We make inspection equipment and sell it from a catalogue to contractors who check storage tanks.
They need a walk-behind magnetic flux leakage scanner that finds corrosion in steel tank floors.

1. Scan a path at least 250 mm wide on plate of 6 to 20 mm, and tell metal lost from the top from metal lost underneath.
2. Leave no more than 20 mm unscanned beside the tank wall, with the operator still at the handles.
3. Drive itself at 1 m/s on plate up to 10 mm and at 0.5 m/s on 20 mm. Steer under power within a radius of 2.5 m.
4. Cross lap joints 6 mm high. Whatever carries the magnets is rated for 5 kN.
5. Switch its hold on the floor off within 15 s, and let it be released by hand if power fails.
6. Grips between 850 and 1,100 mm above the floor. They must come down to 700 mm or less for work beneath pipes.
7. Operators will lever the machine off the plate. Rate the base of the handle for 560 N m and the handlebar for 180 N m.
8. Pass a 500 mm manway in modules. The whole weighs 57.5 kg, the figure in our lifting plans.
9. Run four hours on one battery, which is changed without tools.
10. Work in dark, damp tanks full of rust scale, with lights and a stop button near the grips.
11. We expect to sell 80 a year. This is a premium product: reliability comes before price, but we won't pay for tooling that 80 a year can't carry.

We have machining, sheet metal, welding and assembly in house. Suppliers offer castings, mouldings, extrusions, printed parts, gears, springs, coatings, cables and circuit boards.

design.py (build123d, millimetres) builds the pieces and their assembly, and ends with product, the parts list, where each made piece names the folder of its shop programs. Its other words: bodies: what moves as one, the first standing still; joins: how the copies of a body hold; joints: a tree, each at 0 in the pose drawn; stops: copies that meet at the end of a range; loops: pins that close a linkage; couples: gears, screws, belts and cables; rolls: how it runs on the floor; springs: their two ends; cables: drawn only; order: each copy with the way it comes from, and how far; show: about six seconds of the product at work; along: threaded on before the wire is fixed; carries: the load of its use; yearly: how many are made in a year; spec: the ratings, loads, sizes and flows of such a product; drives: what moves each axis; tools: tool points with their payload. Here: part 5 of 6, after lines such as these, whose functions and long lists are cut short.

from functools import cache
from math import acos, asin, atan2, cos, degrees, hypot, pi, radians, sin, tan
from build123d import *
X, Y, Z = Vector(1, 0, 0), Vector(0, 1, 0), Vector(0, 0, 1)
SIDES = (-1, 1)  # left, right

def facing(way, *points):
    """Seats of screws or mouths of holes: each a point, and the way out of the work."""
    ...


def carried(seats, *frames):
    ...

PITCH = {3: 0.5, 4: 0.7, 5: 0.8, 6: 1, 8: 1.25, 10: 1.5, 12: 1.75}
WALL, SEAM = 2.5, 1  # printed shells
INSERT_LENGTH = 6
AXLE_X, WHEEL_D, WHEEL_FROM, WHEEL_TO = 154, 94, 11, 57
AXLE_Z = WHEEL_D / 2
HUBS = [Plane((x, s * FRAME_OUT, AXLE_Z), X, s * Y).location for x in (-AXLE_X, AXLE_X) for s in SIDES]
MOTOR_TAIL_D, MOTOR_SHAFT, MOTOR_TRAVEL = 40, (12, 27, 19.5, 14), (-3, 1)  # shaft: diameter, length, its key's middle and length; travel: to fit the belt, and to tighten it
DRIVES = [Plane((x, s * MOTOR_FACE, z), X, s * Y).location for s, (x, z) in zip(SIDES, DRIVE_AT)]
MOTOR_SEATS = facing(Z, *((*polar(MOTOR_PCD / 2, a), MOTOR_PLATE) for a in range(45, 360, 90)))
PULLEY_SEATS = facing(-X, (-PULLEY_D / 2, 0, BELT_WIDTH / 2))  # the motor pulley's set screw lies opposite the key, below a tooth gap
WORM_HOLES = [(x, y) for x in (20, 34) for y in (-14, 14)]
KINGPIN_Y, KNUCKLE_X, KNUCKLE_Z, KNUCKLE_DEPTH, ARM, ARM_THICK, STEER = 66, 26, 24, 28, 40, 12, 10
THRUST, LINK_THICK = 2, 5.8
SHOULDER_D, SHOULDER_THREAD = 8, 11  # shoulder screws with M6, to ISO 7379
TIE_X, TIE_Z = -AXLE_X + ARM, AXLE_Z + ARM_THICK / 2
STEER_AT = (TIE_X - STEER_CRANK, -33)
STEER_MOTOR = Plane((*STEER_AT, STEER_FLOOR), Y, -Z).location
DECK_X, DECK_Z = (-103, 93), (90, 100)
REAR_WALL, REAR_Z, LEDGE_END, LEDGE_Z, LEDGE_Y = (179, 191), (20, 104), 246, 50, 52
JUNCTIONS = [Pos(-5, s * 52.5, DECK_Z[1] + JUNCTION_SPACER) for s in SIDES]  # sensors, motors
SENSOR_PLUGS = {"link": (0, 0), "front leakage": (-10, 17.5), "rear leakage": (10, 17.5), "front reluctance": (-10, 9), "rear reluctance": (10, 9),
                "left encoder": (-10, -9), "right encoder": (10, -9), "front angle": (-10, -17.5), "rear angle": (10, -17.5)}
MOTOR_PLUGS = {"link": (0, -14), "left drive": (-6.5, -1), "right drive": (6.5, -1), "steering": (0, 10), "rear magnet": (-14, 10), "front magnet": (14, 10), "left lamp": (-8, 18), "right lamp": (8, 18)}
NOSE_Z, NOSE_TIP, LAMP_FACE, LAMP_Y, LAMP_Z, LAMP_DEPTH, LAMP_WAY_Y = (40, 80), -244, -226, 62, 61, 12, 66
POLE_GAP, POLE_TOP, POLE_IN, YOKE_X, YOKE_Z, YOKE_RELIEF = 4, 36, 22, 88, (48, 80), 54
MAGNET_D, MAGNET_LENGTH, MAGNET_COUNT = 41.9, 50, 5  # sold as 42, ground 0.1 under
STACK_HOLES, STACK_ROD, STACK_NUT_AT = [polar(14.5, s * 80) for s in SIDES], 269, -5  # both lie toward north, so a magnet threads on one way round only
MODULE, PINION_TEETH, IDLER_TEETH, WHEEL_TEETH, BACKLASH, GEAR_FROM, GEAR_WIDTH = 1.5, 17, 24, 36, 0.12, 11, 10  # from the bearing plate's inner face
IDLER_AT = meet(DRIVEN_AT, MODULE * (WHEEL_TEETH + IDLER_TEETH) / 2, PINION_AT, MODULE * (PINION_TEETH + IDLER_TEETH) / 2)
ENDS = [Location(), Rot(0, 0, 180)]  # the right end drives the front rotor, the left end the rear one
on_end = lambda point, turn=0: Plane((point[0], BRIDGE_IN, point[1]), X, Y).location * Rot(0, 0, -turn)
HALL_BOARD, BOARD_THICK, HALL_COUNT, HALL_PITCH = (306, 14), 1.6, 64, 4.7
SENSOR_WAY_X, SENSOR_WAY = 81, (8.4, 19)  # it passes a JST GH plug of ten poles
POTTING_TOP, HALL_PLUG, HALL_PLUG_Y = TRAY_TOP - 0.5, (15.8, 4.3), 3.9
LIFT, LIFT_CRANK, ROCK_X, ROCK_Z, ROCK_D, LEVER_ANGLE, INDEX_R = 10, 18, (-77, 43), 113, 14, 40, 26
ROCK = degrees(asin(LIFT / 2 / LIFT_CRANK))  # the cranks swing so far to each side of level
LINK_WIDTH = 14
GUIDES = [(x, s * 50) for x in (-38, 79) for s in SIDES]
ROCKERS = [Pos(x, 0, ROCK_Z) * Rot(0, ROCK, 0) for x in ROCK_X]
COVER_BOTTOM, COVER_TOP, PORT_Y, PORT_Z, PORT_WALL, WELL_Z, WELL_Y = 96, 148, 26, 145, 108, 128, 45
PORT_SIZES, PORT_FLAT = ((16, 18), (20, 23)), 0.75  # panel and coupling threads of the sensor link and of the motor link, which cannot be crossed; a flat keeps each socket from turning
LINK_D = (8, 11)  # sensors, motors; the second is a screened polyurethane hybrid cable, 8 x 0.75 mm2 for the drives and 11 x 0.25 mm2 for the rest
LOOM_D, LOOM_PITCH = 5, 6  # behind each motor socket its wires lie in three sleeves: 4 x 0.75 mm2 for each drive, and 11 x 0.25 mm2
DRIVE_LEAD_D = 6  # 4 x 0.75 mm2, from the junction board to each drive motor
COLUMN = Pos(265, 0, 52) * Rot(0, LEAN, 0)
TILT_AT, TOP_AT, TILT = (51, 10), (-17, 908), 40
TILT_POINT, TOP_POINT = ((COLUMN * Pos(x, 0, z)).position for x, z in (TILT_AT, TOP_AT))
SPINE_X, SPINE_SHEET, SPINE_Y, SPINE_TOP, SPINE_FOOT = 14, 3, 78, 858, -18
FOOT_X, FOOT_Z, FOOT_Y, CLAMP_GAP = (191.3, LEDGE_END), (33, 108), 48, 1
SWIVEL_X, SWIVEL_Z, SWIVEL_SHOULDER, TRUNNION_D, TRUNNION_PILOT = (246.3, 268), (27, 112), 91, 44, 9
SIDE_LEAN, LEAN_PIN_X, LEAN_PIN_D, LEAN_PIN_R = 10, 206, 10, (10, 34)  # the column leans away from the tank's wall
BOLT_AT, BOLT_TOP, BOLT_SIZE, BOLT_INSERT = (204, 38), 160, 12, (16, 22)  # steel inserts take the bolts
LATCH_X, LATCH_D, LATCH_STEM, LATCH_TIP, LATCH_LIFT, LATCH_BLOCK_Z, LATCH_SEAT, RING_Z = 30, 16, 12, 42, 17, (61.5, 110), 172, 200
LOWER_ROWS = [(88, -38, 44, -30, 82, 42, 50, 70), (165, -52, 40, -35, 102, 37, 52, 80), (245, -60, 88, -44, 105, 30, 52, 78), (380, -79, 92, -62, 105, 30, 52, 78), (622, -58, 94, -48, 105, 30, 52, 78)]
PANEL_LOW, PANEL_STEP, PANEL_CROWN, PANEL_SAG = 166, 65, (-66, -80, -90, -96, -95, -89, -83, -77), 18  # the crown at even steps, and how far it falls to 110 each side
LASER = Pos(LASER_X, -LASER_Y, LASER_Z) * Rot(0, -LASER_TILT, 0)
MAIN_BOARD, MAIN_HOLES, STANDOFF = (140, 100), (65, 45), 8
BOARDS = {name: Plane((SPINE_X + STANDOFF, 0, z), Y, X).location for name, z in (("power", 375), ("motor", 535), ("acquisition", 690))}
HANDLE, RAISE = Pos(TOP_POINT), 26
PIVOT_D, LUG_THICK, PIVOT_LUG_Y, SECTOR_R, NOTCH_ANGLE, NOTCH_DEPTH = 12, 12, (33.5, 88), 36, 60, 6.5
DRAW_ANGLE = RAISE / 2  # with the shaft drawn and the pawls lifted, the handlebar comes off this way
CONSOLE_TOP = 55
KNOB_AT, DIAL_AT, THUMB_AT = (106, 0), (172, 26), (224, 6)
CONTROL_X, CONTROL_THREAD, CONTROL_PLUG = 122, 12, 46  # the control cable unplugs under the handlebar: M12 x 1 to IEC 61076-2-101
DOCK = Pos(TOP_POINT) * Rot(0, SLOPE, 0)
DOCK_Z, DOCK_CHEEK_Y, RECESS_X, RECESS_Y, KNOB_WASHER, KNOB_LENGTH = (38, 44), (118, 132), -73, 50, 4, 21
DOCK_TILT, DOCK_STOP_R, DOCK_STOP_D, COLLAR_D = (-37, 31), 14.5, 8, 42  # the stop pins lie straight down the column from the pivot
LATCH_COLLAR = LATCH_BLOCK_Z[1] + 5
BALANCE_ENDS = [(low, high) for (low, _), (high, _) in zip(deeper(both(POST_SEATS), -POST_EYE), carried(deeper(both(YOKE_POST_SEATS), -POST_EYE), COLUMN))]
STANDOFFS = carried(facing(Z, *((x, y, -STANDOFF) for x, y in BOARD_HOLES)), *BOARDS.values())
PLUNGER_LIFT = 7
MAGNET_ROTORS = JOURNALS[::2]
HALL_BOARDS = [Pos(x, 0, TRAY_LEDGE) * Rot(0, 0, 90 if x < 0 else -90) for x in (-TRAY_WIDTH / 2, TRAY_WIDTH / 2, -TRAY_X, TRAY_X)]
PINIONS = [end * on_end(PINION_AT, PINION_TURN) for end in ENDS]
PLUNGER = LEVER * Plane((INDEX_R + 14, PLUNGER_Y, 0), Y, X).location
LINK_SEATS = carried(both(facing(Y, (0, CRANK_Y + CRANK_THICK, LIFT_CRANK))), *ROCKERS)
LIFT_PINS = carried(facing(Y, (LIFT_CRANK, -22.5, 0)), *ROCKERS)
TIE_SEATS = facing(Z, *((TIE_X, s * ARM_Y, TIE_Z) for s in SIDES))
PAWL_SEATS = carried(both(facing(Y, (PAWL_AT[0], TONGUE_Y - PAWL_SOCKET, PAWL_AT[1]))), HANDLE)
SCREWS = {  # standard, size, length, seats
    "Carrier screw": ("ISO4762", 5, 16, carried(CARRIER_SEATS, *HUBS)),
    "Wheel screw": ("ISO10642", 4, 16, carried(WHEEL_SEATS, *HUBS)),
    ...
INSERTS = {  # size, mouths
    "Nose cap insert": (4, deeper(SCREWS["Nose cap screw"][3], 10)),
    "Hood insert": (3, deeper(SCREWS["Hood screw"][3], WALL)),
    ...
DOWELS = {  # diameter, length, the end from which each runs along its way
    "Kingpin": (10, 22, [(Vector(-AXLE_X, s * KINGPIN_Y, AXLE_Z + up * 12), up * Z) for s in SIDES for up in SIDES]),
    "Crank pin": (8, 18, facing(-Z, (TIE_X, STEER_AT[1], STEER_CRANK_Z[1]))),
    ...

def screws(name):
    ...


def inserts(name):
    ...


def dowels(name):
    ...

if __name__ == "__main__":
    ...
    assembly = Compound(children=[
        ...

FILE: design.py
        *screws("Skid screw"),  # Skid screw
        *screws("Wing screw"),  # Wing screw
        *screws("Belly screw"),  # Belly screw
        *screws("Lug screw"),  # Lug screw
        *screws("Block screw"),  # Block screw
        *screws("Quadrant screw"),  # Quadrant screw
        *screws("Cheek screw"),  # Cheek screw
        *screws("Axle set screw"),  # Axle set screw
        *screws("Small wheel screw"),  # Small wheel screw
        *screws("Latch block screw"),  # Latch block screw
        *screws("Foot plate screw"),  # Foot plate screw
        *screws("Rail screw"),  # Rail screw
        *screws("Spine screw"),  # Spine screw
        *screws("Pivot lug screw"),  # Pivot lug screw
        *screws("Shoe screw"),  # Shoe screw
        *screws("Contact screw"),  # Contact screw
        *screws("Board screw"),  # Board screw
        *screws("Shell screw"),  # Shell screw
        *screws("Cap screw"),  # Cap screw
        *screws("Laser hood screw"),  # Laser hood screw
        *screws("Ear screw"),  # Ear screw
        *screws("Grip screw"),  # Grip screw
        *screws("Release bar screw"),  # Release bar screw
        *screws("Key board screw"),  # Key board screw
        *screws("Console screw"),  # Console screw
        *screws("Knob set screw"),  # Knob set screw
        *screws("Dial screw"),  # Dial screw
        *screws("Dock screw"),  # Dock screw
        *screws("Cradle screw"),  # Cradle screw
        *inserts("Nose cap insert"),  # Nose cap insert
        *inserts("Hood insert"),  # Hood insert
        *inserts("Shoe insert"),  # Shoe insert
        *inserts("Shell insert"),  # Shell insert
        *inserts("Cap insert"),  # Cap insert
        *inserts("Panel insert"),  # Panel insert
        *inserts("Laser hood insert"),  # Laser hood insert
        *inserts("Console insert"),  # Console insert
        *inserts("Cradle insert"),  # Cradle insert
        *inserts("Catch insert"),  # Catch insert
        *dowels("Kingpin"),  # Kingpin
        *dowels("Crank pin"),  # Crank pin
        *dowels("Frame dowel"),  # Frame dowel
        *dowels("Bridge dowel"),  # Bridge dowel
        *dowels("Idler pin"),  # Idler pin
        *dowels("End cap dowel"),  # End cap dowel
        *dowels("Rotor key"),  # Rotor key
        *dowels("Cross pin"),  # Cross pin
        *dowels("Lift pin"),  # Lift pin
        *dowels("Stop pin"),  # Stop pin
        *dowels("Lean pin"),  # Lean pin
        *dowels("Cheek dowel"),  # Cheek dowel
        *dowels("Quadrant dowel"),  # Quadrant dowel
        *dowels("Pivot lug dowel"),  # Pivot lug dowel
        *dowels("Dock stop pin"),  # Dock stop pin
        *dowels("Handlebar stop pin"),  # Handlebar stop pin
        *dowels("Latch block dowel"),  # Latch block dowel
    ])


# ================================================================ Pieces


def c(piece, *numbers):
    """Names of copies; without numbers, all of that screw, insert or dowel, or the one copy."""
    table = {**SCREWS, **INSERTS, **DOWELS}
    return [f"{piece}-{n}" for n in numbers or range(1, len(table[piece][-1]) + 1 if piece in table else 2)]


def each(pieces, *numbers):
    return [name for piece in pieces.split(", ") for name in c(piece, *numbers)]


def span(first, count):
    return range(first, first + count)


def thread(male, d, start, end, pitch=None):
    """Along z, if start and end are numbers."""
    ends = [[0, 0, p] if isinstance(p, (int, float)) else list(p) for p in (start, end)]
    return {"male": male, "d": d, "pitch": pitch or PITCH[d], "from": ends[0], "to": ends[1]}


def made(material, finish, pieces):
    return {name: {"folder": name.lower().replace(" ", "_"), "material": material, "finish": finish} for name in pieces.split(", ")}


def bought(name, finish, material, grams, *threads):
    return {"bought": name, "finish": finish, "material": material, "grams": grams, **({"threads": list(threads)} if threads else {})}


ALLOY, STAINLESS, SHEET_STEEL, BRONZE = "aluminium 6061-T6", "stainless steel 303", "stainless steel 316", "phosphor bronze"
TOUGH = "stainless steel 420"  # bought quenched and tempered (1.4021 QT800, yield 600); gears and latch pin are hardened after cutting
BRIGHT, BLACK, DARK_PAINT, GREY_PAINT = "aluminium", "#1c1c1e anodised", "#202124 paint", "#8b8e92 paint"
BLACK_PLASTIC, STEEL = "black plastic", "stainless steel"
DRIVE_UNIT = "DC gear motor 24 V 150 W, 7 A, planetary gearbox 35:1 on ball bearings, 42 across"
WORM_UNIT = "DC worm gear motor 24 V 25 W, self-locking, 15 N m at 4 rpm, shaft 12"
STEER_UNIT = "DC worm gear motor 24 V 10 W, self-locking, 10 N m at 4 rpm, with absolute angle sensor"
ENCODER_UNIT, ANGLE_UNIT = "optical hollow-shaft encoder 5 V, 1000 lines, sealed", "hollow-shaft potentiometer 10k, sealed"
LAMP_UNIT, TABLET_UNIT = "COB LED headlight 12 V 4 W with diffusing lens", "rugged touch tablet 10.4 inch with side keys, corner bumpers and dust cap"
PLUG_UNIT, MOTOR_PLUG_UNIT = "sealed circular plug M18, 19 poles, with boot", f"sealed circular plug M23, 19 poles, 8 A a pole, crimp contacts to 1 mm2, with boot for a cable of {LINK_D[1]}"
PACK_UNIT, SOCKET_UNIT = "NiMH battery pack 28.8 V 9 Ah, 24 D cells, with fuse, thermistor and strap", "sealed circular panel socket M16, 19 poles, 3 A a pole"
SMALL_UNIT, PLUNGER_UNIT, STOP_UNIT, POT_UNIT = "polyurethane roller 50 x 28 with sealed bearing, bore 12", "indexing plunger M12, pin 6, spring loaded", "emergency stop 16 mm, latching, 2 NC, 30 V 3 A", "panel potentiometer 10k, sealed"
worm_threads = [thread(False, 4, (x, y, 0), (x, y, -10)) for x, y in WORM_HOLES]
socket_threads = [(thread(True, coupling, 3, 12, 1), thread(True, panel, 0, -12, 1)) for panel, coupling in PORT_SIZES]

PIECES = {
    **made(ALLOY, BRIGHT, "Deck, Left side plate, Right side plate, Rear attachment, Nose, Wheel, Hub carrier, Motor plate, Left motor plate, Motor spacer, Wall skid, Indicator, Lift lug, "
                          "Shaft block, Height lever, Foot block, Left cheek, Right cheek, Left foot plate, Right foot plate, Latch block, Rail, Grip, Grip plug, Dock knob, Steering knob, Release bar"),
    **made(ALLOY, BLACK, "Bearing plate, End cap, Lower yoke, Upper yoke, Handlebar, Ear, Dock plate, Dock cheek, Left dock cheek, Speed dial"),
    **made("aluminium 7075-T6", BLACK, "Pivot lug, Outer lug"),
    **made("aluminium 7075-T6", BRIGHT, "Swivel"),
    **made("aluminium 5052-H32", BRIGHT, "Spine, Port bracket, Belt guard"),
    **made(STAINLESS, STEEL, "Steering plate, Bottom plate, Knuckle, Front axle, Rear axle, Bearing spacer, Encoder collar, Journal, Release dog, Guide pin, Lift crank, Index block, Pivot shaft"),
    **made(TOUGH, STEEL, "Steering crank, Rotor gear, Idler, Pinion, Rock shaft, Quadrant, Foot axle, Latch pin, Pawl"),
    **made("stainless steel 304", STEEL, "Rotor sleeve, Tunnel liner, Pivot sleeve, Latch spring, Pawl spring"),
    **made("spring steel", "zinc steel", "Balance spring"),
    **made(SHEET_STEEL, STEEL, "Wing, Belly plate"),
    **made("mild steel S235", "nickel", "Yoke, Pole"),
    **made(BRONZE, "bronze", "Kingpin bush, Guide bush, Foot bush, Pinion bush, Dock bush, Tie rod, Lift link"),
    **made("brass C360", "brass", "Brass bolt"),
    **made("acetal (POM)", BLACK_PLASTIC, "Shaft spacer"),
    **made("phenolic laminate", BLACK_PLASTIC, "Friction collar"),
    **made("TPU", "#17171a plastic", "Tyre"),
    **made("PA12", DARK_PAINT, "Head cover, Port hood, Nose cap, Lower front shell, Lower rear shell, Left side panel, Right side panel, Middle rear shell, Upper front shell, Upper rear shell, Laser hood, Console, Cradle, Catch"),
    **made("PA12", DARK_PAINT, "Battery panel, Battery panel toe"),
    **made("PA12", GREY_PAINT, "Left upper cap, Right upper cap, Left lower cap, Right lower cap"),
    **made("PA12", BLACK_PLASTIC, "Leakage tray, Reluctance tray, Battery shoe, Belt cover"),
    **made("resin", "#4a4f55 plastic", "Window"),
    **made("FR4", "green plastic", "Hall board, Power board, Motor board, Acquisition board, Key board, Sensor junction board, Motor junction board"),
    **{name: {"bought": f"{standard} M{size}x{length}", "finish": STEEL} for name, (standard, size, length, _) in SCREWS.items()},
    **{name: {"bought": f"INSERT M{size}x{INSERT_LENGTH}"} for name, (size, _) in INSERTS.items()},
    **{name: {"bought": f"ISO2338 {d}x{length}"} for name, (d, length, _) in DOWELS.items()},  # hardened, to ISO 8734, which has the same sizes
    "Hub inner ring": {"bought": "BEARING 6002"}, "Hub outer ring": {"bought": "BEARING 6002"},
    "Rotor inner ring": {"bought": "BEARING 6903"}, "Rotor outer ring": {"bought": "BEARING 6903"},
    "Stack rod": {"bought": f"ROD M3x{STACK_ROD}"}, "Stack nut": {"bought": "ISO4032 M3"}, "Release nut": {"bought": "ISO4035 M5"},
    "Rotor wave spring": bought("wave spring for a bore of 30, 2.5 free, 60 N at 1.5", STEEL, "stainless spring steel 301", 1),
    "Idler bearing": bought("drawn cup needle bearing HK 1010", "steel", "steel", 4),
    "Potting": bought("soft silicone potting compound", BLACK_PLASTIC, "silicone", 30),
    "Junction spacer": bought("nylon spacer 3.2 x 6 x 8", "white plastic", "PA6", 0.2),
    "Bolt insert": bought("self-cutting stainless insert M12, outside M16 x 1.5, 22 long", STEEL, STEEL, 15, thread(False, BOLT_SIZE, 0, -BOLT_INSERT[1]), thread(True, BOLT_INSERT[0], 0, -BOLT_INSERT[1], -1.5)),
    "Spring post": bought("spring anchor M8, eye 5", STEEL, "alloy steel", 9, thread(True, 8, 0, -6)),
    "Axle washer": {"bought": "ISO7089 M8"}, "Axle nut": {"bought": "ISO7040 M8"}, "Standoff": {"bought": f"STANDOFF M3x{STANDOFF}"}, "Gland": {"bought": "GLAND M12", "finish": BLACK_PLASTIC},
    "Small wheel washer": bought("large washer M6 to ISO 7093", STEEL, STEEL, 3),
    "Knob washer": bought("thick washer M10 to DIN 7349", STEEL, STEEL, 13),
    "Knob bearing": bought("needle thrust bearing AXK 1024 with two washers AS 1024", "steel", "steel", 9),
    "Grommet": bought("strain-relief grommet for a hole of 12, a wall of 7 and a cable of 5", "black rubber", "rubber NBR", 1),
    "Axle key": bought("parallel key 3 x 3 x 20 to DIN 6885 A", STEEL, STEEL, 1),
    "Link screw": bought("shoulder screw 8 x 6, M6, to ISO 7379", STEEL, STEEL, 10, thread(True, 6, 0, -SHOULDER_THREAD)),
    "Pawl screw": bought("shoulder screw 8 x 25, M6, to ISO 7379", STEEL, STEEL, 17, thread(True, 6, 0, -SHOULDER_THREAD)),
    "Panel screw": bought("knurled thumb screw M4 x 8", STEEL, STEEL, 8, thread(True, 4, 0, -8)),
    "Catch screw": bought("knurled thumb screw M6 x 12", STEEL, STEEL, 22, thread(True, 6, 0, -12)),
    "Ring pull": bought("ring bolt M6, ring 30", STEEL, STEEL, 32, thread(True, 6, 0, 1 - LATCH_STEM)),
    "Drive motor": bought(DRIVE_UNIT, "dark grey paint", "steel", 900, *(thread(False, 4, (p.X, p.Y, 0), (p.X, p.Y, -9)) for p, _ in MOTOR_SEATS)),
    "Drive motor shaft": bought(DRIVE_UNIT, "steel", "steel", 37),
    "Magnet motor": bought(WORM_UNIT, "zinc steel", "zinc", 585, *worm_threads), "Magnet motor shaft": bought(WORM_UNIT, "steel", "steel", 35),
    "Steering motor": bought(STEER_UNIT, "zinc steel", "zinc", 380, *worm_threads), "Steering motor shaft": bought(STEER_UNIT, "steel", "steel", 14),
    "Wheel pulley": bought("timing pulley 5MGT, 18 teeth, one flange, bore 10 with keyway", STEEL, STEEL, 72),
    "Motor pulley": bought("timing pulley 5MGT, 18 teeth, one flange, bore 12 with keyway and set screw", STEEL, STEEL, 54,
                           *(thread(False, 4, p, (-MOTOR_SHAFT[0] / 2, 0, p.Z)) for p, _ in PULLEY_SEATS)),
    "Belt": bought("timing belt 200-5MGT, 15 wide", "black rubber", "rubber", 12),
    "Encoder": bought(ENCODER_UNIT, BLACK_PLASTIC, "aluminium", 40), "Encoder rotor": bought(ENCODER_UNIT, STEEL, STEEL, 18),
    "Angle sensor": bought(ANGLE_UNIT, BLACK_PLASTIC, "PA6", 9), "Angle sensor rotor": bought(ANGLE_UNIT, "brass", "brass", 14),
    "Magnet": bought("neodymium magnet N52, 42 x 50, magnetised across, two holes 3.2, nickel plated", "nickel", "neodymium", 511),
    "Headlight": bought(LAMP_UNIT, BRIGHT, "aluminium", 22), "Headlight lens": bought(LAMP_UNIT, "white plastic", "PC", 1),
    "Head socket": bought(SOCKET_UNIT, "nickel", "brass", 22, *socket_threads[0]), "Column socket": bought(SOCKET_UNIT, "nickel", "brass", 22, *socket_threads[0]),
    "Motor socket": bought("sealed circular panel socket M20, 19 poles, 8 A a pole, crimp contacts to 1 mm2", "nickel", "brass", 36, *socket_threads[1]),
    "Socket nut": bought("panel nut M16 x 1", "nickel", "brass", 3, thread(False, 16, 0, 3, 1)),
    "Motor socket nut": bought("slotted ring nut M20 x 1", "nickel", "brass", 3, thread(False, 20, 0, 3, 1)),
    "Link plug": bought(PLUG_UNIT, "nickel", "brass", 35, thread(False, 18, 4, 12, 1)), "Motor plug": bought(MOTOR_PLUG_UNIT, "nickel", "brass", 50, thread(False, 23, 4, 12, 1)),
    "Sensor boot": bought(PLUG_UNIT, "#1f5fc4 plastic", "TPU", 9), "Motor boot": bought(MOTOR_PLUG_UNIT, "#f07a1a plastic", "TPU", 9),
    "Plunger body": bought(PLUNGER_UNIT, STEEL, STEEL, 18, thread(True, 12, 0, -12.5)), "Plunger pin": bought(PLUNGER_UNIT, STEEL, STEEL, 45),
    "Small tyre": bought(SMALL_UNIT, "#2a2a2c plastic", "TPU", 25), "Small hub": bought(SMALL_UNIT, BRIGHT, "aluminium", 60), "Small race": bought(SMALL_UNIT, STEEL, STEEL, 28),
    "Small seal": bought(SMALL_UNIT, "black rubber", "rubber NBR", 0.4),
    "Battery": bought(PACK_UNIT, BLACK_PLASTIC, "ABS", 4500), "Battery strap": bought(PACK_UNIT, BLACK_PLASTIC, "webbing", 6),
    "Battery pad": bought("self-adhesive foam pad 40 x 50 with a sliding skin", "black rubber", "foam", 1),
    "Battery contact": bought("blind-mate battery connector, 3 poles, 20 A, its insert floats by 1.5", BLACK_PLASTIC, "PBT-GF30", 18),
    "Line laser": bought("red line laser module 5 V 5 mW, 12 across", "brass", "brass", 14),
    "Rear lamp": bought("LED panel lamp 5 V 1 W, 16 across", "white plastic", "PC", 8),
    "Stop switch": bought(STOP_UNIT, "#f2c511 plastic", "PA6", 14, thread(True, 16, 0, -14, 1)), "Stop button": bought(STOP_UNIT, "#c8201a plastic", "PA6", 8),
    "Stop nut": bought("panel nut M16 x 1", "nickel", "brass", 3, thread(False, 16, 0, 3, 1)),
    "Gland nut": bought("gland lock nut M12 x 1.5", BLACK_PLASTIC, "PA6", 1, thread(False, 12, 0, 3, 1.5)),
    "Control socket": bought("sealed circular panel socket M12, 5 poles, A-coded, 60 V, 4 A a pole", "nickel", "brass", 14, thread(True, CONTROL_THREAD, 3, 12, 1), thread(True, CONTROL_THREAD, 0, -12, 1)),
    "Control socket nut": bought("panel nut M12 x 1", "nickel", "brass", 2, thread(False, CONTROL_THREAD, 0, 3, 1)),
    "Control plug": bought("sealed circular plug M12, 5 poles, A-coded, moulded on its cable", BLACK_PLASTIC, "TPU", 12, thread(False, CONTROL_THREAD, 4, 12, 1)),
    "Key": bought("sealed push button 12 mm, 1 NO", STEEL, STEEL, 6, thread(True, 12, 0, -10, 0.75)),
    "Power key": bought("sealed latching push switch 12 mm, 1 NO, 36 V", STEEL, STEEL, 6, thread(True, 12, 0, -10, 0.75)),
    "Key nut": bought("panel nut M12 x 0.75", "nickel", "brass", 1, thread(False, 12, 0, 2, 0.75)),
    "Thumb button": bought("sealed push button 16 mm, 1 NO", STEEL, STEEL, 12, thread(True, 16, 0, -10, 1)),
    "Thumb button nut": bought("panel nut M16 x 1", "nickel", "brass", 3, thread(False, 16, 0, 3, 1)),
    "Potentiometer": bought(POT_UNIT, "zinc steel", "zinc", 8, thread(True, 9, -WALL, 2.6, 0.75)), "Potentiometer shaft": bought(POT_UNIT, "steel", "steel", 4, thread(False, 3, 5, 11)),
    "Potentiometer nut": bought("panel nut M9 x 0.75", "nickel", "brass", 1, thread(False, 9, 0, 2, 0.75)),
    "Tablet": bought(TABLET_UNIT, "#26272a plastic", "PC-ABS", 2600), "Tablet screen": bought(TABLET_UNIT, "#0d1420 plastic", "glass", 100),
    "Tablet keypad": bought(TABLET_UNIT, "#55585c plastic", "silicone", 2), "Tablet bumper": bought(TABLET_UNIT, "#4b3a8c plastic", "TPU", 70),
    "Strap bar": bought(TABLET_UNIT, STEEL, STEEL, 4), "Dust cap": bought(TABLET_UNIT, "black rubber", "TPU", 1),
    "Tablet plug": bought("push-pull elbow plug 9 mm, 10 poles", "nickel", "brass", 25),
}
for name, threads in {"Brass bolt": [thread(True, BOLT_SIZE, LEDGE_Z - FOOT_Z[1] - 20, LEDGE_Z - FOOT_Z[1] + 4)],
                      "Guide pin": [thread(True, 8, -2, -10)],
                      "Yoke": [thread(False, 8, (x, y, YOKE_Z[1]), (x, y, YOKE_Z[1] - 12.5)) for x, y in GUIDES],
                      "Pivot shaft": [thread(True, 10, s * (DOCK_CHEEK_Y[1] + 2), s * (DOCK_CHEEK_Y[1] + 15)) for s in SIDES],
                      "Dock knob": [thread(False, 10, 0, 14)]}.items():
    PIECES[name]["threads"] = threads

# ================================================================ Bodies and joints

HAND = {1: "left", 2: "right"}
ROTORS = {1: ("front", 1, 4), 2: ("rear", 3, 2)}  # each rotor's driven and sensed journal
wheel_set = lambda n: each("Wheel, Tyre, Bearing spacer, Axle washer, Axle nut", n) + c("Hub inner ring", 2 * n - 1, 2 * n) + c("Wheel screw", *span(6 * n - 5, 6))
stack_nuts = lambda journal: c("Stack nut", 2 * journal - 1, 2 * journal)

BODIES = {"chassis": c("Deck")}
for n, hand in HAND.items():
    BODIES[f"{hand} rear wheel"] = wheel_set(n + 2) + each("Rear axle, Axle key, Wheel pulley", n)
    BODIES[f"{hand} motor shaft"] = each("Drive motor shaft, Motor pulley, Pulley set screw", n)
    BODIES[f"{hand} knuckle"] = each("Knuckle, Hub carrier, Encoder, Link screw", n) + each("Hub outer ring, Encoder screw, Kingpin", 2 * n - 1, 2 * n) + c("Carrier screw", *span(4 * n - 3, 4))
    BODIES[f"{hand} front wheel"] = wheel_set(n) + each("Front axle, Encoder collar, Encoder rotor", n)
    BODIES[f"{hand} lift link"] = c("Lift link", n)
    BODIES[f"{hand} small wheel"] = each("Small tyre, Small hub, Small seal", n)
for n, (end, driven, sensed) in ROTORS.items():
    BODIES[f"{end} rotor"] = (each("Rotor sleeve, Rotor gear, Release dog, Release screw, Release nut", n) + c("Magnet", *span(MAGNET_COUNT * (n - 1) + 1, MAGNET_COUNT)) + c("Rotor key", *span(3 * n - 2, 3))
                              + each("Angle sensor rotor, Indicator, Indicator screw", sensed // 2) + each("Journal, Rotor inner ring", driven, sensed) + c("Stack rod", 2 * n - 1, 2 * n) + stack_nuts(driven) + stack_nuts(sensed))
    BODIES[f"{end} idler"] = each("Idler, Idler bearing", n)
    BODIES[f"{end} pinion"] = each("Pinion, Magnet motor shaft, Pinion set screw", n)
    BODIES[f"{end} rock shaft"] = each("Rock shaft, Lift pin", n) + each("Lift crank, Shaft spacer, Cross pin", 2 * n - 1, 2 * n) + c("Link screw", 2 * n + 1, 2 * n + 2)
BODIES["rear rock shaft"] += each("Height lever, Plunger body") + c("Cross pin", 5)
BODIES.update({
    "tie rod": c("Tie rod"),
    "steering crank": each("Steering motor shaft, Steering crank, Crank set screw, Crank pin"),
    "bridge": each("Yoke, Belly plate, Leakage tray, Yoke screw, Pole screw, Magnet motor screw, Angle sensor screw, Lower end screw, Upper end screw, Skid screw, Wing screw, Belly screw, Lug screw, Bridge dowel, End cap dowel, Idler pin")
    + each("Pole, Bearing plate, End cap, Wall skid, Wing, Magnet motor, Angle sensor, Reluctance tray, Lift lug, Tunnel liner, Pinion bush, Rotor wave spring", 1, 2) + each("Rotor outer ring, Hall board, Potting, Guide pin", 1, 2, 3, 4),
    "plunger": c("Plunger pin"),
    "foot": each("Swivel, Left cheek, Right cheek, Quadrant, Foot axle, Quadrant screw, Cheek screw, Axle set screw, Small wheel screw, Lean pin, Cheek dowel, Quadrant dowel")
    + each("Small race, Small wheel washer, Spring post, Balance spring", 1, 2),
    "column": each("Left foot plate, Right foot plate, Latch block, Latch spring, Lower yoke, Upper yoke, Spine, Battery contact, Battery, Battery strap, Power board, Motor board, Acquisition board, Lower front shell, Lower rear shell, "
                   "Left side panel, Right side panel, Middle rear shell, Upper front shell, Upper rear shell, Left upper cap, Right upper cap, Left lower cap, Right lower cap, Battery panel, Battery panel toe, Laser hood, Line laser, Rear lamp, "
                   "Stop switch, Stop button, Stop nut, Gland, Gland nut, Grommet, Pivot shaft, Knob washer, Knob bearing, Latch block screw, Foot plate screw, Rail screw, Spine screw, Pivot lug screw, Shoe screw, Contact screw, Board screw, Shell screw, "
                   "Cap screw, Laser hood screw, Shoe insert, Shell insert, Cap insert, Panel insert, Laser hood insert, Stop pin, Latch block dowel, Pivot lug dowel, Dock stop pin, Column socket")
    + each("Foot bush, Rail, Battery shoe, Battery pad, Panel screw, Pivot lug, Outer lug, Dock bush, Friction collar, Dock knob", 1, 2) + c("Spring post", 3, 4) + c("Standoff", *span(1, len(STANDOFFS)))
    + each("Socket nut, Link plug, Sensor boot, Motor socket, Motor socket nut, Motor plug, Motor boot", 2),
    "latch pin": each("Latch pin, Ring pull"),
    "handlebar": each("Handlebar, Pivot sleeve, Key board, Console, Power key, Thumb button, Thumb button nut, Ear screw, Grip screw, Key board screw, Console screw, Console insert, Handlebar stop pin")
    + each("Control socket, Control socket nut, Control plug")
    + each("Ear, Grip, Pawl screw, Pawl spring, Potentiometer, Potentiometer nut", 1, 2) + each("Grip plug, Key nut", 1, 2, 3, 4) + c("Key", 1, 2, 3),
    "pawls": c("Pawl", 1, 2) + each("Release bar, Release bar screw"),
    "steering knob": c("Steering knob") + each("Potentiometer shaft, Knob set screw", 1),
    "speed dial": each("Speed dial, Dial screw") + each("Potentiometer shaft, Knob set screw", 2),
    "dock": each("Dock plate, Dock cheek, Left dock cheek, Cradle, Catch, Catch screw, Catch insert, Tablet, Tablet screen, Dust cap, Tablet plug, Dock screw, Cradle screw, Cradle insert") + each("Tablet keypad, Tablet bumper, Strap bar", 1, 2, 3, 4),
})


def xyz(vector):
    return [round(v, 4) for v in Vector(vector)]


def way_of(frame, way):
    return carried(facing(way, (0, 0, 0)), frame)[0][1]


def joint(name, on, moves, at, axis, travel=None, kind="hinge", **more):
    return {"name": name, "type": kind, "on": on, "moves": moves, "at": xyz(at), "axis": xyz(axis), **({"range": list(travel)} if travel else {}), **more}


def joins(how, *pairs):
    """Each pair: copies, and what they are joined to, one for all or one each."""
    return [[a, b, how] for ones, others in pairs for a, b in zip(ones, others * len(ones) if len(others) == 1 else others)]


UP, REARWARD = way_of(COLUMN, Z), way_of(COLUMN, X)
PAWL_LIFT = 14
ROCK_PINS = [p + Y * 22.5 for p, _ in LIFT_PINS]
in_handle = lambda x, y, z: TOP_POINT + Vector(x, y, z)

JOINTS = [
    *(joint(f"{hand} drive", "chassis", f"{hand} rear wheel", HUBS[n + 1].position, -Y) for n, hand in HAND.items()),
    *(joint(f"{hand} motor", "chassis", f"{hand} motor shaft", DRIVES[n - 1].position, -Y) for n, hand in HAND.items()),
    joint("steering", "chassis", "left knuckle", (-AXLE_X, -KINGPIN_Y, AXLE_Z), Z, (-STEER, STEER)),
    joint("tie rod", "left knuckle", "tie rod", TIE_SEATS[0][0], Z),
    joint("right kingpin", "chassis", "right knuckle", (-AXLE_X, KINGPIN_Y, AXLE_Z), Z),
    joint("steering crank", "chassis", "steering crank", STEER_MOTOR.position, Z),
    *(joint(f"{hand} front wheel", f"{hand} knuckle", f"{hand} front wheel", HUBS[n - 1].position, -Y) for n, hand in HAND.items()),
    joint("height lever", "chassis", "rear rock shaft", ROCKERS[1].position, -Y, (0, round(2 * ROCK, 2)), after={"plunger": PLUNGER_LIFT}, holds_by=["Plunger pin-1", "Index block-1"]),
    joint("plunger", "rear rock shaft", "plunger", PLUNGER.position, way_of(PLUNGER, Z), (0, PLUNGER_LIFT), "slide", holds_by=["Plunger pin-1", "Plunger body-1"]),
    joint("front rock shaft", "chassis", "front rock shaft", ROCKERS[0].position, -Y),
    *(joint(f"{hand} lift link", "rear rock shaft", f"{hand} lift link", LINK_SEATS[n + 1][0], -Y) for n, hand in HAND.items()),
    joint("bridge height", "chassis", "bridge", (*GUIDES[0], DECK_Z[1]), Z, kind="slide"),
    # At 0 and 180 the magnets lie level, each shorted by its own pole and the yoke; at 90 the field is full, north down in front and up behind.
    *(j for n, (end, *_) in ROTORS.items() for j in (joint(f"{end} magnet", "bridge", f"{end} rotor", MAGNET_ROTORS[n - 1].position, way_of(ENDS[n - 1], Y), (0, 180)),
                                                    joint(f"{end} idler", "bridge", f"{end} idler", (ENDS[n - 1] * on_end(IDLER_AT)).position, way_of(ENDS[n - 1], Y)),
                                                    joint(f"{end} pinion", "bridge", f"{end} pinion", PINIONS[n - 1].position, way_of(ENDS[n - 1], Y)))),
    joint("side lean", "chassis", "foot", (LEAN_PIN_X, 0, LEDGE_Z), X, (-SIDE_LEAN, SIDE_LEAN), holds_by=["Foot block-1", "Swivel-1"]),
    *(joint(f"{hand} small wheel", "foot", f"{hand} small wheel", TILT_POINT, -Y) for hand in HAND.values()),
    joint("column tilt", "foot", "column", TILT_POINT, Y, (0, TILT), after={"column latch": LATCH_LIFT}, holds_by=["Latch pin-1", "Quadrant-1"]),
    joint("column latch", "column", "latch pin", (COLUMN * Pos(LATCH_X, 0, LATCH_COLLAR)).position, UP, (0, LATCH_LIFT), "slide"),
    joint("handlebar tilt", "column", "handlebar", TOP_POINT, -Y, (0, RAISE), after={"pawls": PAWL_LIFT}, holds_by=["Pawl-1", "Pivot lug-1"]),
    joint("pawls", "handlebar", "pawls", PAWL_SEATS[0][0], Y, (0, PAWL_LIFT)),
    joint("steering knob", "handlebar", "steering knob", in_handle(*KNOB_AT, CONSOLE_TOP), Z, (-150, 150)),
    joint("speed dial", "handlebar", "speed dial", in_handle(*DIAL_AT, CONSOLE_TOP), Z, (-150, 150)),
    joint("tablet tilt", "column", "dock", TOP_POINT, Y, DOCK_TILT, holds_by=["Friction collar-2", "Dock cheek-1"]),
]
LOOPS = [
    {"between": ["tie rod", "right knuckle"], "at": xyz(TIE_SEATS[1][0]), "axis": xyz(Z)},
    {"between": ["tie rod", "steering crank"], "type": "slot", "at": [TIE_X, STEER_AT[1], TIE_Z + LINK_THICK / 2], "axis": xyz(Z), "along": xyz(X)},
    *({"between": [f"{hand} lift link", "front rock shaft"], "at": xyz(LINK_SEATS[n - 1][0]), "axis": xyz(Y)} for n, hand in HAND.items()),
    *({"between": ["bridge", f"{end} rock shaft"], "type": "slot", "at": xyz(ROCK_PINS[n - 1]), "axis": xyz(Y), "along": xyz(X)} for n, (end, *_) in ROTORS.items()),
]
COUPLES = [
    *({"follows": f"{hand} motor", "drive": f"{hand} drive", "between": each("Motor pulley, Wheel pulley", n), "belt": f"Belt-{n}"} for n, hand in HAND.items()),
    *({"follows": f"{end} idler", "drive": f"{end} magnet", "ratio": -WHEEL_TEETH / IDLER_TEETH, "between": each("Idler, Rotor gear", n)} for n, (end, *_) in ROTORS.items()),
    *({"follows": f"{end} pinion", "drive": f"{end} idler", "ratio": -IDLER_TEETH / PINION_TEETH, "between": each("Pinion, Idler", n)} for n, (end, *_) in ROTORS.items()),
]
JOINS = [  # every screw in metal is set with medium threadlocker; end caps, wings and belly plate are bedded on sealant
    *joins("press", (c("Guide bush", 1, 2, 3, 4), c("Deck")), (c("Kingpin bush", 1, 2), c("Bottom plate")), (c("Kingpin bush", 3, 4), c("Steering plate")), (c("Foot bush", 1, 2), each("Left foot plate, Right foot plate")),
           (c("Frame dowel"), each("Steering plate, Deck, Rear attachment, Rear attachment") * 2), (c("Kingpin"), c("Knuckle", 1, 1, 2, 2)), (c("Crank pin"), c("Steering crank")), (c("Idler pin"), c("Bearing plate", 1, 2)),
           (c("Bridge dowel"), [*c("Pole", 1), *c("Yoke", 1, 1), *c("Pole", 2, 2), *c("Yoke", 1, 1), *c("Pole", 1)]), (c("Cross pin"), c("Rock shaft", 1, 1, 2, 2, 2)), (c("Lift pin", 1, 1, 2, 2), c("Lift crank", 1, 2, 3, 4)),
           (c("Stop pin"), each("Left foot plate, Right foot plate")), (c("Latch block dowel"), c("Latch block")), (c("Standoff", *span(1, len(STANDOFFS))), c("Spine")),
           (c("Hub outer ring", *span(1, 8)), c("Hub carrier", 1, 1, 2, 2, 3, 3, 4, 4)), (c("Hub inner ring", *span(1, 8)), each("Front axle, Rear axle", 1, 1, 2, 2)),
           (c("Rotor outer ring", 1, 3), c("Bearing plate", 1, 2)), (c("Rotor inner ring", 1, 2, 3, 4), c("Journal", 1, 2, 3, 4)),
           (c("Nose cap insert"), c("Nose cap")), (c("Hood insert"), c("Port hood")), (c("Shoe insert"), c("Battery shoe", 1, 2, 1, 2)), (c("Laser hood insert"), c("Laser hood")), (c("Console insert"), c("Console")),
           (c("Shell insert"), [name for hand in ("Left", "Right") for name in c("Lower front shell") + c(f"{hand} side panel", 1, 1) + c("Upper front shell", 1, 1)]),
           (c("Cap insert"), (c("Upper front shell", 1, 1) + c("Lower front shell")) * 2 + each("Upper rear shell, Lower rear shell") * 2), (c("Panel insert"), each("Left side panel, Right side panel")), (c("Cradle insert"), c("Cradle")), (c("Catch insert"), c("Catch")),
           (c("End cap dowel"), c("Bearing plate", 1, 2)), (c("Rotor key"), c("Release dog", 1, 1, 1, 2, 2, 2)), (c("Idler bearing", 1, 2), c("Idler", 1, 2)), (c("Pinion bush", 1, 2), c("End cap", 1, 2)),
           (each("Lean pin, Cheek dowel, Quadrant dowel"), c("Swivel")), (c("Pivot lug dowel"), c("Upper yoke")), (c("Dock bush", 1, 2), c("Outer lug", 1, 2)), (c("Dock stop pin"), c("Outer lug", 1, 2)),
           (c("Handlebar stop pin"), c("Ear", 1, 2)), (c("Tablet plug"), c("Tablet"))),
    *joins("glue", (c("Magnet", *span(1, 2 * MAGNET_COUNT)), c("Rotor sleeve", *[1] * MAGNET_COUNT, *[2] * MAGNET_COUNT)), (c("Journal", 1, 2, 3, 4), c("Rotor sleeve", 1, 2, 2, 1)),
           (c("Grip plug", 1, 2, 3, 4), c("Grip", 1, 1, 2, 2)), (c("Window"), c("Head cover")), (c("Hall board", 1, 2, 3, 4), c("Leakage tray", 1, 1) + c("Reluctance tray", 1, 2)), (each("Line laser, Rear lamp"), c("Laser hood")),
           (c("Rail", 1, 2), c("Lower yoke")), (c("Rail", 1, 2), c("Upper yoke")), (c("Tunnel liner", 1, 2), c("Yoke")), (c("Potting", 1, 2, 3, 4), c("Hall board", 1, 2, 3, 4)), (c("Release nut", 1, 2), c("Release screw")),
           (c("Ear", 1, 2), c("Pivot sleeve")), (c("Battery pad", 1, 2), c("Battery shoe", 2)), (c("Battery panel toe"), c("Battery panel"))),
    *joins("overmould", (c("Tyre", 1, 2, 3, 4), c("Wheel", 1, 2, 3, 4))),
]

# ================================================================ Order of assembly


def put(names, way=None, travel=60, **more):
    return [{"put": names, **({"from": xyz(way), "travel": travel} if way is not None else {}), **more}]

def fit(name, *numbers):
    """Screws, inserts or dowels, each along its own axis."""
    *kind, seats = {**SCREWS, **INSERTS, **DOWELS}[name]
    ways = {}
    for n in numbers or span(1, len(seats)):
        ways.setdefault(tuple(xyz(seats[n - 1][1])), []).append(n)
    return [step for way, some in ways.items() for step in put(c(name, *some), way, kind[-1] + 12)]


def group(name, way, travel, *steps, **more):
    """Built aside, then put in as one."""
    return [{"group": name, "steps": sum(steps, [])}] + put([f"@{name}"], way, travel, **more)


def from_sides(left, right, travel=60):
    return put(left, -Y, travel) + put(right, Y, travel)


def hub_steps(n, axle):
    out = Y * SIDES[(n - 1) % 2]
    return (put(c("Hub carrier", n)) + put(each("Hub outer ring, Hub inner ring", 2 * n), out, 20) + put(c("Bearing spacer", n), -out, 40)
            + put(each("Hub outer ring, Hub inner ring", 2 * n - 1), -out, 20) + put(axle, out, 110))


def knuckle_steps(n):
    out = Y * SIDES[n - 1]
    return group(f"{HAND[n]} knuckle", Z, 70, put(c("Knuckle", n)), fit("Kingpin", 2 * n - 1, 2 * n), group(f"{HAND[n]} front hub", out, 70, hub_steps(n, c("Front axle", n))), fit("Carrier screw", *span(4 * n - 3, 4)),
                 put(c("Encoder collar", n), -out), put(each("Encoder, Encoder rotor", n), -out, 40), fit("Encoder screw", 2 * n - 1, 2 * n), put(c("Axle washer", n), -out, 20), put(c("Axle nut", n), -out, 20))


def drive_steps(n):
    out = Y * SIDES[n - 1]
    return group(f"{HAND[n]} drive", out, 170, put(c(("Left motor plate", "Motor plate")[n - 1])), put(each("Drive motor, Drive motor shaft", n), -out, 40), fit("Drive motor screw", *span(4 * n - 3, 4)),
                 put(c("Motor pulley", n), out, 20), fit("Pulley set screw", n), put(c("Belt", n), out, 20))


def rear_hub_steps(n):
    out = Y * SIDES[n - 1]
    return (group(f"{HAND[n]} rear hub", out, 60, hub_steps(n + 2, c("Rear axle", n)), put(c("Axle key", n), X, 10), put(c("Wheel pulley", n), -out, 40), put(c("Axle washer", n + 2), -out, 20), put(c("Axle nut", n + 2), -out, 20))
            + fit("Carrier screw", *span(4 * n + 5, 4)))


def rotor_steps(n):
    end, driven, sensed = ROTORS[n]
    out = way_of(ENDS[n - 1], Y)
    magnets = [step for k in span(MAGNET_COUNT * (n - 1) + 1, MAGNET_COUNT) for step in put(c("Magnet", k), out, 270)]
    return group(f"{end} rotor", -Y, 320, put(c("Journal", sensed)), put(c("Stack rod", 2 * n - 1, 2 * n), out, 20), put(stack_nuts(sensed), -out, 30), magnets,
                 put(c("Rotor sleeve", n), out, 280), put(c("Journal", driven), out, 20), put(stack_nuts(driven), out, 30))


def bearing_plate_steps(n):
    out = way_of(ENDS[n - 1], Y)
    rings = [step for k in (2 * n - 1, 2 * n) for step in put(each("Rotor outer ring, Rotor inner ring", k), -out, 20)]
    return group(f"bearing plate {n}", out, 60, put(c("Bearing plate", n)), put(c("Rotor wave spring", n), -out, 20), rings, fit("Idler pin", n), fit("End cap dowel", n),
                 group(f"magnet drive {n}", -out, 40, put(each("Magnet motor, Magnet motor shaft", n)), put(c("Pinion", n), out, 30), fit("Pinion set screw", n)), fit("Magnet motor screw", *span(4 * n - 3, 4))) + fit("Yoke screw", *span(3 * n - 2, 3))


def bridge_end_steps(n):
    out, pair = way_of(ENDS[n - 1], Y), (2 * n - 1, 2 * n)
    return (put(c("Rotor gear", n), out, 30) + with_inserts("Idler", out, 30, put(c("Idler bearing", n), out, 15), number=n)
            + put(each("Angle sensor, Angle sensor rotor", n), out, 30) + fit("Angle sensor screw", *pair) + put(c("Indicator", n), out, 20) + fit("Indicator screw", n)
            + with_inserts("Release dog", out, 40, fit("Rotor key", *span(3 * n - 2, 3)), fit("Release screw", n), put(c("Release nut", n), -out, 25), number=n)
            + put(c("Wing", n), Z, 90) + fit("Wing screw", *span(4 * n - 3, 4)) + with_inserts("End cap", out, 30, put(c("Pinion bush", n), -out, 20), number=n)
            + fit("Lower end screw", *pair) + fit("Upper end screw", *pair) + put(c("Wall skid", n), out, 20) + fit("Skid screw", *pair))


def rock_shaft_steps(n):
    return put(c("Rock shaft", n)) + from_sides(c("Lift crank", 2 * n - 1), c("Lift crank", 2 * n), 70) + fit("Cross pin", 2 * n - 1, 2 * n) + fit("Lift pin", n)


def with_inserts(piece, way, travel, *steps, number=1):
    return group(f"{piece.lower()} {number}", way, travel, put(c(piece, number)), *steps)


def foot_plate_steps(n):
    out = Y * SIDES[n - 1]
    return with_inserts(f"{HAND[n].title()} foot plate", out, 80, put(c("Foot bush", n), out, 30), fit("Stop pin", n))


DOCK_UP, DOCK_BACK, BALANCE_WAY = way_of(DOCK, Z), way_of(DOCK, X), (BALANCE_ENDS[0][1] - BALANCE_ENDS[0][0]).normalized()
rising = lambda angle: Vector(cos(radians(angle)), 0, sin(radians(angle)))

ORDER = sum([
    # chassis
    put(c("Deck")), put(c("Guide bush", 1, 2, 3, 4), Z, 20), fit("Frame dowel", 2, 6), put(c("Right side plate"), Y), fit("Frame screw", *span(11, 4)),
    group("steering", -Y, 260, put(c("Bottom plate")), put(c("Kingpin bush", 1, 2), Z, 20), knuckle_steps(1), knuckle_steps(2), put(c("Tie rod"), Z, 40), put(c("Link screw", 1, 2), Z, 30),
          with_inserts("Steering plate", Z, 40, put(c("Kingpin bush", 3, 4), -Z, 20), fit("Frame dowel", 1, 5), put(each("Steering motor, Steering motor shaft"), Z, 40), fit("Steering motor screw"),
                       with_inserts("Steering crank", -Z, 30, fit("Crank pin")), fit("Crank set screw"))),
    fit("Frame screw", *span(15, 4)),
    with_inserts("Rear attachment", -Y, 200, fit("Frame dowel", 3, 4, 7, 8), put(c("Bolt insert", 1, 2), Z, 30), drive_steps(1), drive_steps(2), fit("Motor plate screw")), fit("Rear screw", 4, 5, 6),
    put(c("Left side plate"), -Y, 80), fit("Frame screw", *span(1, 8)), fit("Rear screw", 1, 2, 3),
    put(c("Motor spacer", 1, 3), -Z), *(with_inserts("Belt cover", Z, 60, put(c("Motor spacer", 2 * n), Y, 30), number=n) for n in HAND), fit("Spacer screw"), rear_hub_steps(1), rear_hub_steps(2), put(c("Belt guard"), -Z, 30), fit("Guard screw"),
    # magnet bridge
    group("bridge", -Z, 140, put(c("Yoke")), fit("Bridge dowel", 2, 3, 6, 7), bearing_plate_steps(1),
          with_inserts("Pole", -Y, 300, fit("Bridge dowel", 1, 8)), with_inserts("Pole", -Y, 300, fit("Bridge dowel", 4, 5), number=2), fit("Pole screw", 1, 2, 3, 4),
          put(c("Tunnel liner", 1, 2), -Y, 300), rotor_steps(1), rotor_steps(2), bearing_plate_steps(2), fit("Pole screw", 5, 6, 7, 8),
          with_inserts("Leakage tray", -Z, 20, put(c("Hall board", 1, 2), Z, 20), put(c("Potting", 1, 2), in_place="poured")),
          *(with_inserts("Reluctance tray", -Z, 20, put(c("Hall board", n + 2), Z, 20), put(c("Potting", n + 2), in_place="poured"), number=n) for n in HAND),
          put(c("Belly plate"), -Z), fit("Belly screw"), bridge_end_steps(1), bridge_end_steps(2), put(c("Lift lug", 1, 2), Z), fit("Lug screw")),
    put(c("Guide pin", 1, 2, 3, 4), Z),
    group("rock shafts", None, 0, rock_shaft_steps(1), put(c("Lift link", 1), -Y), put(c("Link screw", 3), -Y, 30), group("rear rock shaft", Y, 90, rock_shaft_steps(2)), put(c("Link screw", 5), -Y, 30),
          put(c("Lift link", 2), Y), put(c("Link screw", 4, 6), Y, 30), from_sides(c("Shaft spacer", 1, 3), c("Shaft spacer", 2, 4)), from_sides(c("Shaft block", 1, 3), c("Shaft block", 2) + c("Index block")),
          put(c("Height lever"), Y, 40), fit("Cross pin", 5), path=[[-12.6, 0, 0], [0, 0, 70]]),
    fit("Block screw"),
    # nose, ports, cover and wheels
    with_inserts("Nose", -X, 60, with_inserts("Nose cap", Z, 30, fit("Nose cap insert")), fit("Nose cap screw"), *(put(each("Headlight, Headlight lens", n), -X, 30) for n in HAND), fit("Lamp screw")),
    fit("Frame screw", 9, 10, 19, 20),
    put(c("Junction spacer", 1, 2, 3, 4), Z, 50), put(each("Sensor junction board, Motor junction board"), Z, 50), fit("Junction screw"),
    put(c("Port bracket"), Z, 70), fit("Bracket screw"), put(each("Head socket, Motor socket"), X, 30), put(each("Socket nut, Motor socket nut"), path=[[-11, 0, 0], [0, 0, 40]]),
    with_inserts("Head cover", Z, 80, put(c("Window"), Z, 20), with_inserts("Port hood", Z, 40, fit("Hood insert")), fit("Hood screw")), fit("Cover screw"), fit("Rear cover screw"),
    put(each("Plunger body, Plunger pin"), way_of(PLUNGER, Z), 40),
    *(group(f"wheel {n}", Y * SIDES[(n - 1) % 2], 60, put(c("Wheel", n)), put(c("Tyre", n), in_place="poured")) for n in span(1, 4)), fit("Wheel screw"),
    # foot and column
    group("column", None, 0, put(c("Swivel")), fit("Cheek dowel"), fit("Quadrant dowel"), put(c("Spring post", 1, 2), Z, 30), put(c("Quadrant"), X), fit("Quadrant screw"), fit("Lean pin"),
          from_sides(c("Left cheek"), c("Right cheek")), fit("Cheek screw"), put(c("Foot axle"), Y, 200), fit("Axle set screw"),
          foot_plate_steps(2), with_inserts("Latch block", -Y, 160, fit("Latch block dowel")), foot_plate_steps(1), fit("Latch block screw"),
          from_sides(*(each("Small tyre, Small hub, Small race, Small seal", n) for n in HAND), 40), from_sides(c("Small wheel washer", 1), c("Small wheel washer", 2), 20), fit("Small wheel screw"),
          put(c("Latch pin"), UP, 120), put(c("Latch spring"), UP, 110), put(c("Balance spring", 1, 2), BALANCE_WAY, 30), with_inserts("Lower yoke", UP, 80, put(c("Spring post", 3, 4), -UP)), fit("Foot plate screw"),
          with_inserts("Spine", UP, 60, put(c("Standoff", *span(1, len(STANDOFFS))), -REARWARD, 20)), fit("Spine screw", 1, 2, 3, 4), put(c("Rail", 1, 2), UP), fit("Rail screw", 1, 2, 5, 6),
          with_inserts("Upper yoke", UP, 60, put(c("Grommet"), UP, 15), fit("Pivot lug dowel"), put(c("Pivot lug", 1, 2), UP),
                       *(with_inserts("Outer lug", UP, 60, put(c("Dock bush", n), -Y * SIDES[n - 1], 50), fit("Dock stop pin", n), number=n) for n in HAND), fit("Pivot lug screw")),
          fit("Rail screw", 3, 4, 7, 8), fit("Spine screw", 5, 6, 7, 8),
          *(with_inserts("Battery shoe", -REARWARD, 60, fit("Shoe insert", n, n + 2), number=n) for n in HAND), fit("Shoe screw"), put(c("Battery pad", 1, 2), -UP, 30), put(c("Battery contact"), REARWARD, 30), fit("Contact screw"),
          put(each("Power board, Motor board, Acquisition board"), REARWARD, 30), fit("Board screw"),
          with_inserts("Lower front shell", -REARWARD, 100, fit("Shell insert", 1, 6), fit("Cap insert", 3, 6)),
          *(with_inserts(f"{hand.title()} side panel", -REARWARD, 100, fit("Shell insert", 5 * n - 3, 5 * n - 2), fit("Panel insert", n), put(socket, -UP, 30), put(nut, path=[xyz(UP * 5), xyz(-Y * SIDES[n - 1] * 40)]))
            for (n, hand), socket, nut in zip(HAND.items(), (c("Column socket"), c("Motor socket", 2)), (c("Socket nut", 2), c("Motor socket nut", 2)))),
          with_inserts("Upper front shell", -REARWARD, 100, fit("Shell insert", 4, 5, 9, 10), fit("Cap insert", 1, 2, 4, 5)),
          with_inserts("Lower rear shell", REARWARD, 60, fit("Cap insert", 8, 10)), put(c("Middle rear shell"), REARWARD),
          with_inserts("Upper rear shell", REARWARD, 60, fit("Cap insert", 7, 9), with_inserts("Laser hood", REARWARD, 30, fit("Laser hood insert"), put(c("Line laser"), way_of(COLUMN * LASER, -Z), 50), put(c("Rear lamp"), -UP, 40)), fit("Laser hood screw"),
                       put(each("Stop switch, Stop button"), REARWARD, 30), put(c("Stop nut"), -REARWARD, 30), put(c("Gland"), REARWARD, 20), put(c("Gland nut"), -REARWARD, 30)),
          fit("Shell screw"), put(c("Ring pull"), REARWARD, 30), from_sides(each("Left upper cap, Left lower cap"), each("Right upper cap, Right lower cap"), 100), fit("Cap screw"),
          path=[[TRUNNION_PILOT + 1, 0, 0], [0, 0, 120]]),
    put(c("Foot block"), path=[[0, 0, 70], [0, 120, 0]]), put(c("Brass bolt", 1, 2), Z, 90),
    # dock, handlebar, tablet, battery and link cables
    from_sides(c("Friction collar", 1), c("Friction collar", 2), 40), from_sides(c("Left dock cheek"), c("Dock cheek"), 30), put(c("Dock plate"), DOCK_UP), fit("Dock screw"),
    with_inserts("Cradle", DOCK_UP, 30, fit("Cradle insert")), fit("Cradle screw"),
    with_inserts("Handlebar", rising(DRAW_ANGLE), 90,
                 *(with_inserts("Grip", X, 60, put(c("Grip plug", 2 * n - 1), -Y * SIDES[n - 1], 20), put(c("Grip plug", 2 * n), Y * SIDES[n - 1], 20), number=n) for n in HAND), fit("Grip screw"),
                 put(c("Ear", 1, 2), -Z, 40), fit("Handlebar stop pin"), put(c("Pivot sleeve"), Y, 180), fit("Ear screw"), put(c("Pawl spring", 1, 2), -X, 40),
                 put(c("Control socket"), -Z, 20), put(c("Control socket nut"), Z, 30), put(c("Key board"), Z, 30), fit("Key board screw"),
                 with_inserts("Console", Z, 40, fit("Console insert"), put(c("Key", 1, 2, 3) + each("Power key, Thumb button"), Z, 30), put(c("Key nut", 1, 2, 3, 4) + c("Thumb button nut"), -Z, 30),
                              *(put(each("Potentiometer, Potentiometer shaft", n), -Z, 40) for n in HAND), put(c("Potentiometer nut", 1, 2), Z, 20), put(each("Steering knob, Speed dial"), Z, 20), fit("Knob set screw"), fit("Dial screw")),
                 fit("Console screw")),
    put(c("Pivot shaft"), Y, 310), from_sides(c("Knob washer"), c("Knob bearing"), 20), from_sides(c("Dock knob", 1), c("Dock knob", 2), 30),
    put(c("Pawl", 1, 2), path=[xyz(rising(NOTCH_ANGLE) * 8), [0, 0, 70]]), from_sides(c("Pawl screw", 1), c("Pawl screw", 2), 36), put(c("Release bar"), Z, 30), fit("Release bar screw"),
    put(c("Control plug"), -Z, 14),
    put(each("Tablet, Tablet screen, Dust cap") + each("Tablet keypad, Tablet bumper, Strap bar", 1, 2, 3, 4), -DOCK_BACK, 280), with_inserts("Catch", -DOCK_BACK, 40, fit("Catch insert")), put(c("Catch screw"), -DOCK_UP, 30), put(c("Tablet plug"), Y, 30),
    put(each("Battery, Battery strap"), -REARWARD, 110),
    group("battery panel", None, 0, put(c("Battery panel")), put(c("Battery panel toe"), -UP, 20),
          path=[xyz(UP * 7 - REARWARD), xyz(-REARWARD * 60)], turn={"at": xyz((COLUMN * Pos(LOWER_ROWS[1][1] - 1, 0, PANEL_LOW)).position), "axis": xyz(-Y), "angle": 4}), put(c("Panel screw", 1, 2), -REARWARD, 30),
    *(put(each(plug, n), way, 14) for n, way in ((1, X), (2, -UP)) for plug in ("Link plug, Sensor boot", "Motor plug, Motor boot")),
], [])

# ================================================================ Cables


def run(body, frame, *points):
    """Points (x, y, z) or (x, y, z, way) of a cable on one body."""
    return [(body, (frame * Pos(p[:3])).position, way_of(frame, Vector(p[3])) if len(p) > 3 else None) for p in points]


def cable(d, finish, *runs):
    points = sum(runs, [])
    near = lambda k: points[max(0, min(k, len(points) - 1))][1]
    smooth = lambda k: (near(k + 1) - near(k)).normalized() + (near(k) - near(k - 1)).normalized() if 0 < k < len(points) - 1 else near(k + 1) - near(k - 1)
    return {"d": d, "finish": finish, "through": [[body, xyz(p), xyz((smooth(k) if way is None else way).normalized())] for k, (body, p, way) in enumerate(points)]}


on_chassis, on_bridge, on_column, on_handlebar, on_dock = (lambda *points, body=body, frame=frame: run(body, frame, *points) for body, frame in
                                                           (("chassis", Location()), ("bridge", Location()), ("column", COLUMN), ("handlebar", HANDLE), ("dock", DOCK)))
PORT_BACK, PART_TOP, PLUG_MID = DECK_X[1] - 12, SPINE_X + STANDOFF + BOARD_THICK, SPINE_X + STANDOFF + BOARD_THICK + 5
RUBBER, BLUE, ORANGE, RED = "black rubber", "#1f5fc4 plastic", "#f07a1a plastic", "#c8201a plastic"
from_sensors, from_motors = (lambda name, frame=frame, plugs=plugs: run("chassis", frame, (*plugs[name], BOARD_THICK + 4, Z)) for frame, plugs in zip(JUNCTIONS, (SENSOR_PLUGS, MOTOR_PLUGS)))
from_drive_poles = lambda s: run("chassis", JUNCTIONS[1], (MOTOR_PLUGS["link"][0] + s * LOOM_PITCH, MOTOR_PLUGS["link"][1], BOARD_THICK + 4, Z))
into_hall = lambda n: run("bridge", HALL_BOARDS[n], (0, HALL_PLUG_Y, BOARD_THICK + 4, -Z))
SENSOR_LOOP = [(252, 110, 262), (230, 114, 170), (216, 116, 104), (214, 109, 82), (215, 89, 73), (221, 69, 81), (229, 60, 102), (234, 47, 126), (221, 26, 142), (196, 20, 146)]  # 550 of cable, for 466 at full tilt and lean
MOTOR_LOOP = [(251, 111, 261), (220, 134, 172), (212, 137, 122), (213, 124, 97), (220, 104, 86), (229, 82, 89), (241, 52, 119), (236, 36, 132), (223, 25, 141), (205, 20, 145)]  # as long, in wider bends
OVER_LINK = (ROCK_Z + LIFT_CRANK + LINK_WIDTH / 2 + COVER_TOP - WALL) / 2  # midway between the lift link at its highest and the cover
low_edge, top_edge = ({name: (frame * Pos(0, s * MAIN_BOARD[1] / 2, 0)).position.Z for name, frame in BOARDS.items()} for s in SIDES)

CABLES = [
    # motor socket to its junction board, and on to the drives, the steering, the magnets and the headlights
    cable(LOOM_D, ORANGE, from_motors("link"), on_chassis((1, 38, 130), (19, 35, 139), (43, 29, OVER_LINK), (65, PORT_Y, 139), (PORT_BACK, PORT_Y, 142, X))),
    *(cable(LOOM_D, ORANGE, from_drive_poles(s), on_chassis(*way, (PORT_BACK, PORT_Y + s * LOOM_PITCH, 143, X)))
      for s, way in zip(SIDES, ([(-3, 35, 133), (9, 33, 140), (36, 25, OVER_LINK), (71, 20, 142)], [(6, 40, 128), (23, 40, 138), (44, 34, OVER_LINK), (65, 32, 140)]))),
    cable(DRIVE_LEAD_D, ORANGE, from_motors("left drive"), on_chassis((-17, 45, 134), (-19, 29, OVER_LINK), (-12, 11, 138), (11, 2, 127), (49, 6, 135), (82, 8, 141), (99, 7, 131), (107, 8, 103))),
    cable(DRIVE_LEAD_D, ORANGE, from_motors("right drive"), on_chassis((-4, 46, 133), (-8, 29, OVER_LINK), (0, 6, 138), (30, -5, 132), (81, 1, 141), (91, 1, 138), (112, -3, 117), (140, -7, 112))),
    cable(3, ORANGE, from_motors("steering"), on_chassis((-10, 58, 132), (-32, 48, 138), (-85, 41, 131), (-121, 41, 107.5))),
    cable(3, ORANGE, from_motors("front magnet"), on_chassis((4, 64, 128), (-22, 66, 131), (-48, 70, 119), (-54, 81, 112, Y)), on_bridge((-42, 93, 108, X), (10, 93, 106, X), (52, 99.7, 103))),
    cable(3, ORANGE, from_motors("rear magnet"), on_chassis((-22, 56, 132), (-28, 26, 143, -Y), (-28, -26, 143, -Y), (-34, -56, 134), (-46, -69, 118), (-52, -81, 112, -Y)), on_bridge((-50, -99.7, 103))),
    *(cable(3, ORANGE, from_motors(f"{hand} lamp"), on_chassis(*lead, (-70, s * 66, 131), (-105, s * 70, 113), (-134, s * 71, 101, -X), (-165, s * LAMP_WAY_Y, 98.5), (-182, s * LAMP_WAY_Y, 95.5), (-205, s * LAMP_WAY_Y, 81), (LAMP_FACE, s * LAMP_WAY_Y, 73, -X)))
      for s, hand, lead in ((1, "right", [(-4, 70, 131), (-30, 69, 138)]), (-1, "left", [(-18, 65, 133), (-34, 28, 143, -Y), (-34, -26, 143, -Y), (-46, -54, 139)]))),
    # sensor socket to its junction board, and on to the Hall boards, the angle sensors and the encoders
    cable(5, BLUE, from_sensors("link"), on_chassis((-5, -52.5, 124, Z), (16, -46, 140), (PORT_BACK - 12, -PORT_Y, 141, X), (PORT_BACK, -PORT_Y, 143, X))),
    *(cable(3, BLUE, from_sensors(f"{end} leakage"), on_chassis((10 * s - 4, -35, 136), (8 * s - 2, -22, 143, Y), (5 * s, -3, 130), (4 * s, 0, 104, -Z)), on_bridge((5 * s, 0, 55, -Z)), into_hall(n))
      for n, (s, end) in enumerate(zip(SIDES, ("front", "rear")))),
    cable(2.5, BLUE, from_sensors("rear reluctance"), on_chassis((7, -41, 131), (20, -22, 143), (44, -8, 141), (70, -5, 139), (SENSOR_WAY_X, -4, 124, -Z), (SENSOR_WAY_X + 1, 0, 104, -Z)), on_bridge((SENSOR_WAY_X + 1, 0, 78, -Z)), into_hall(3)),
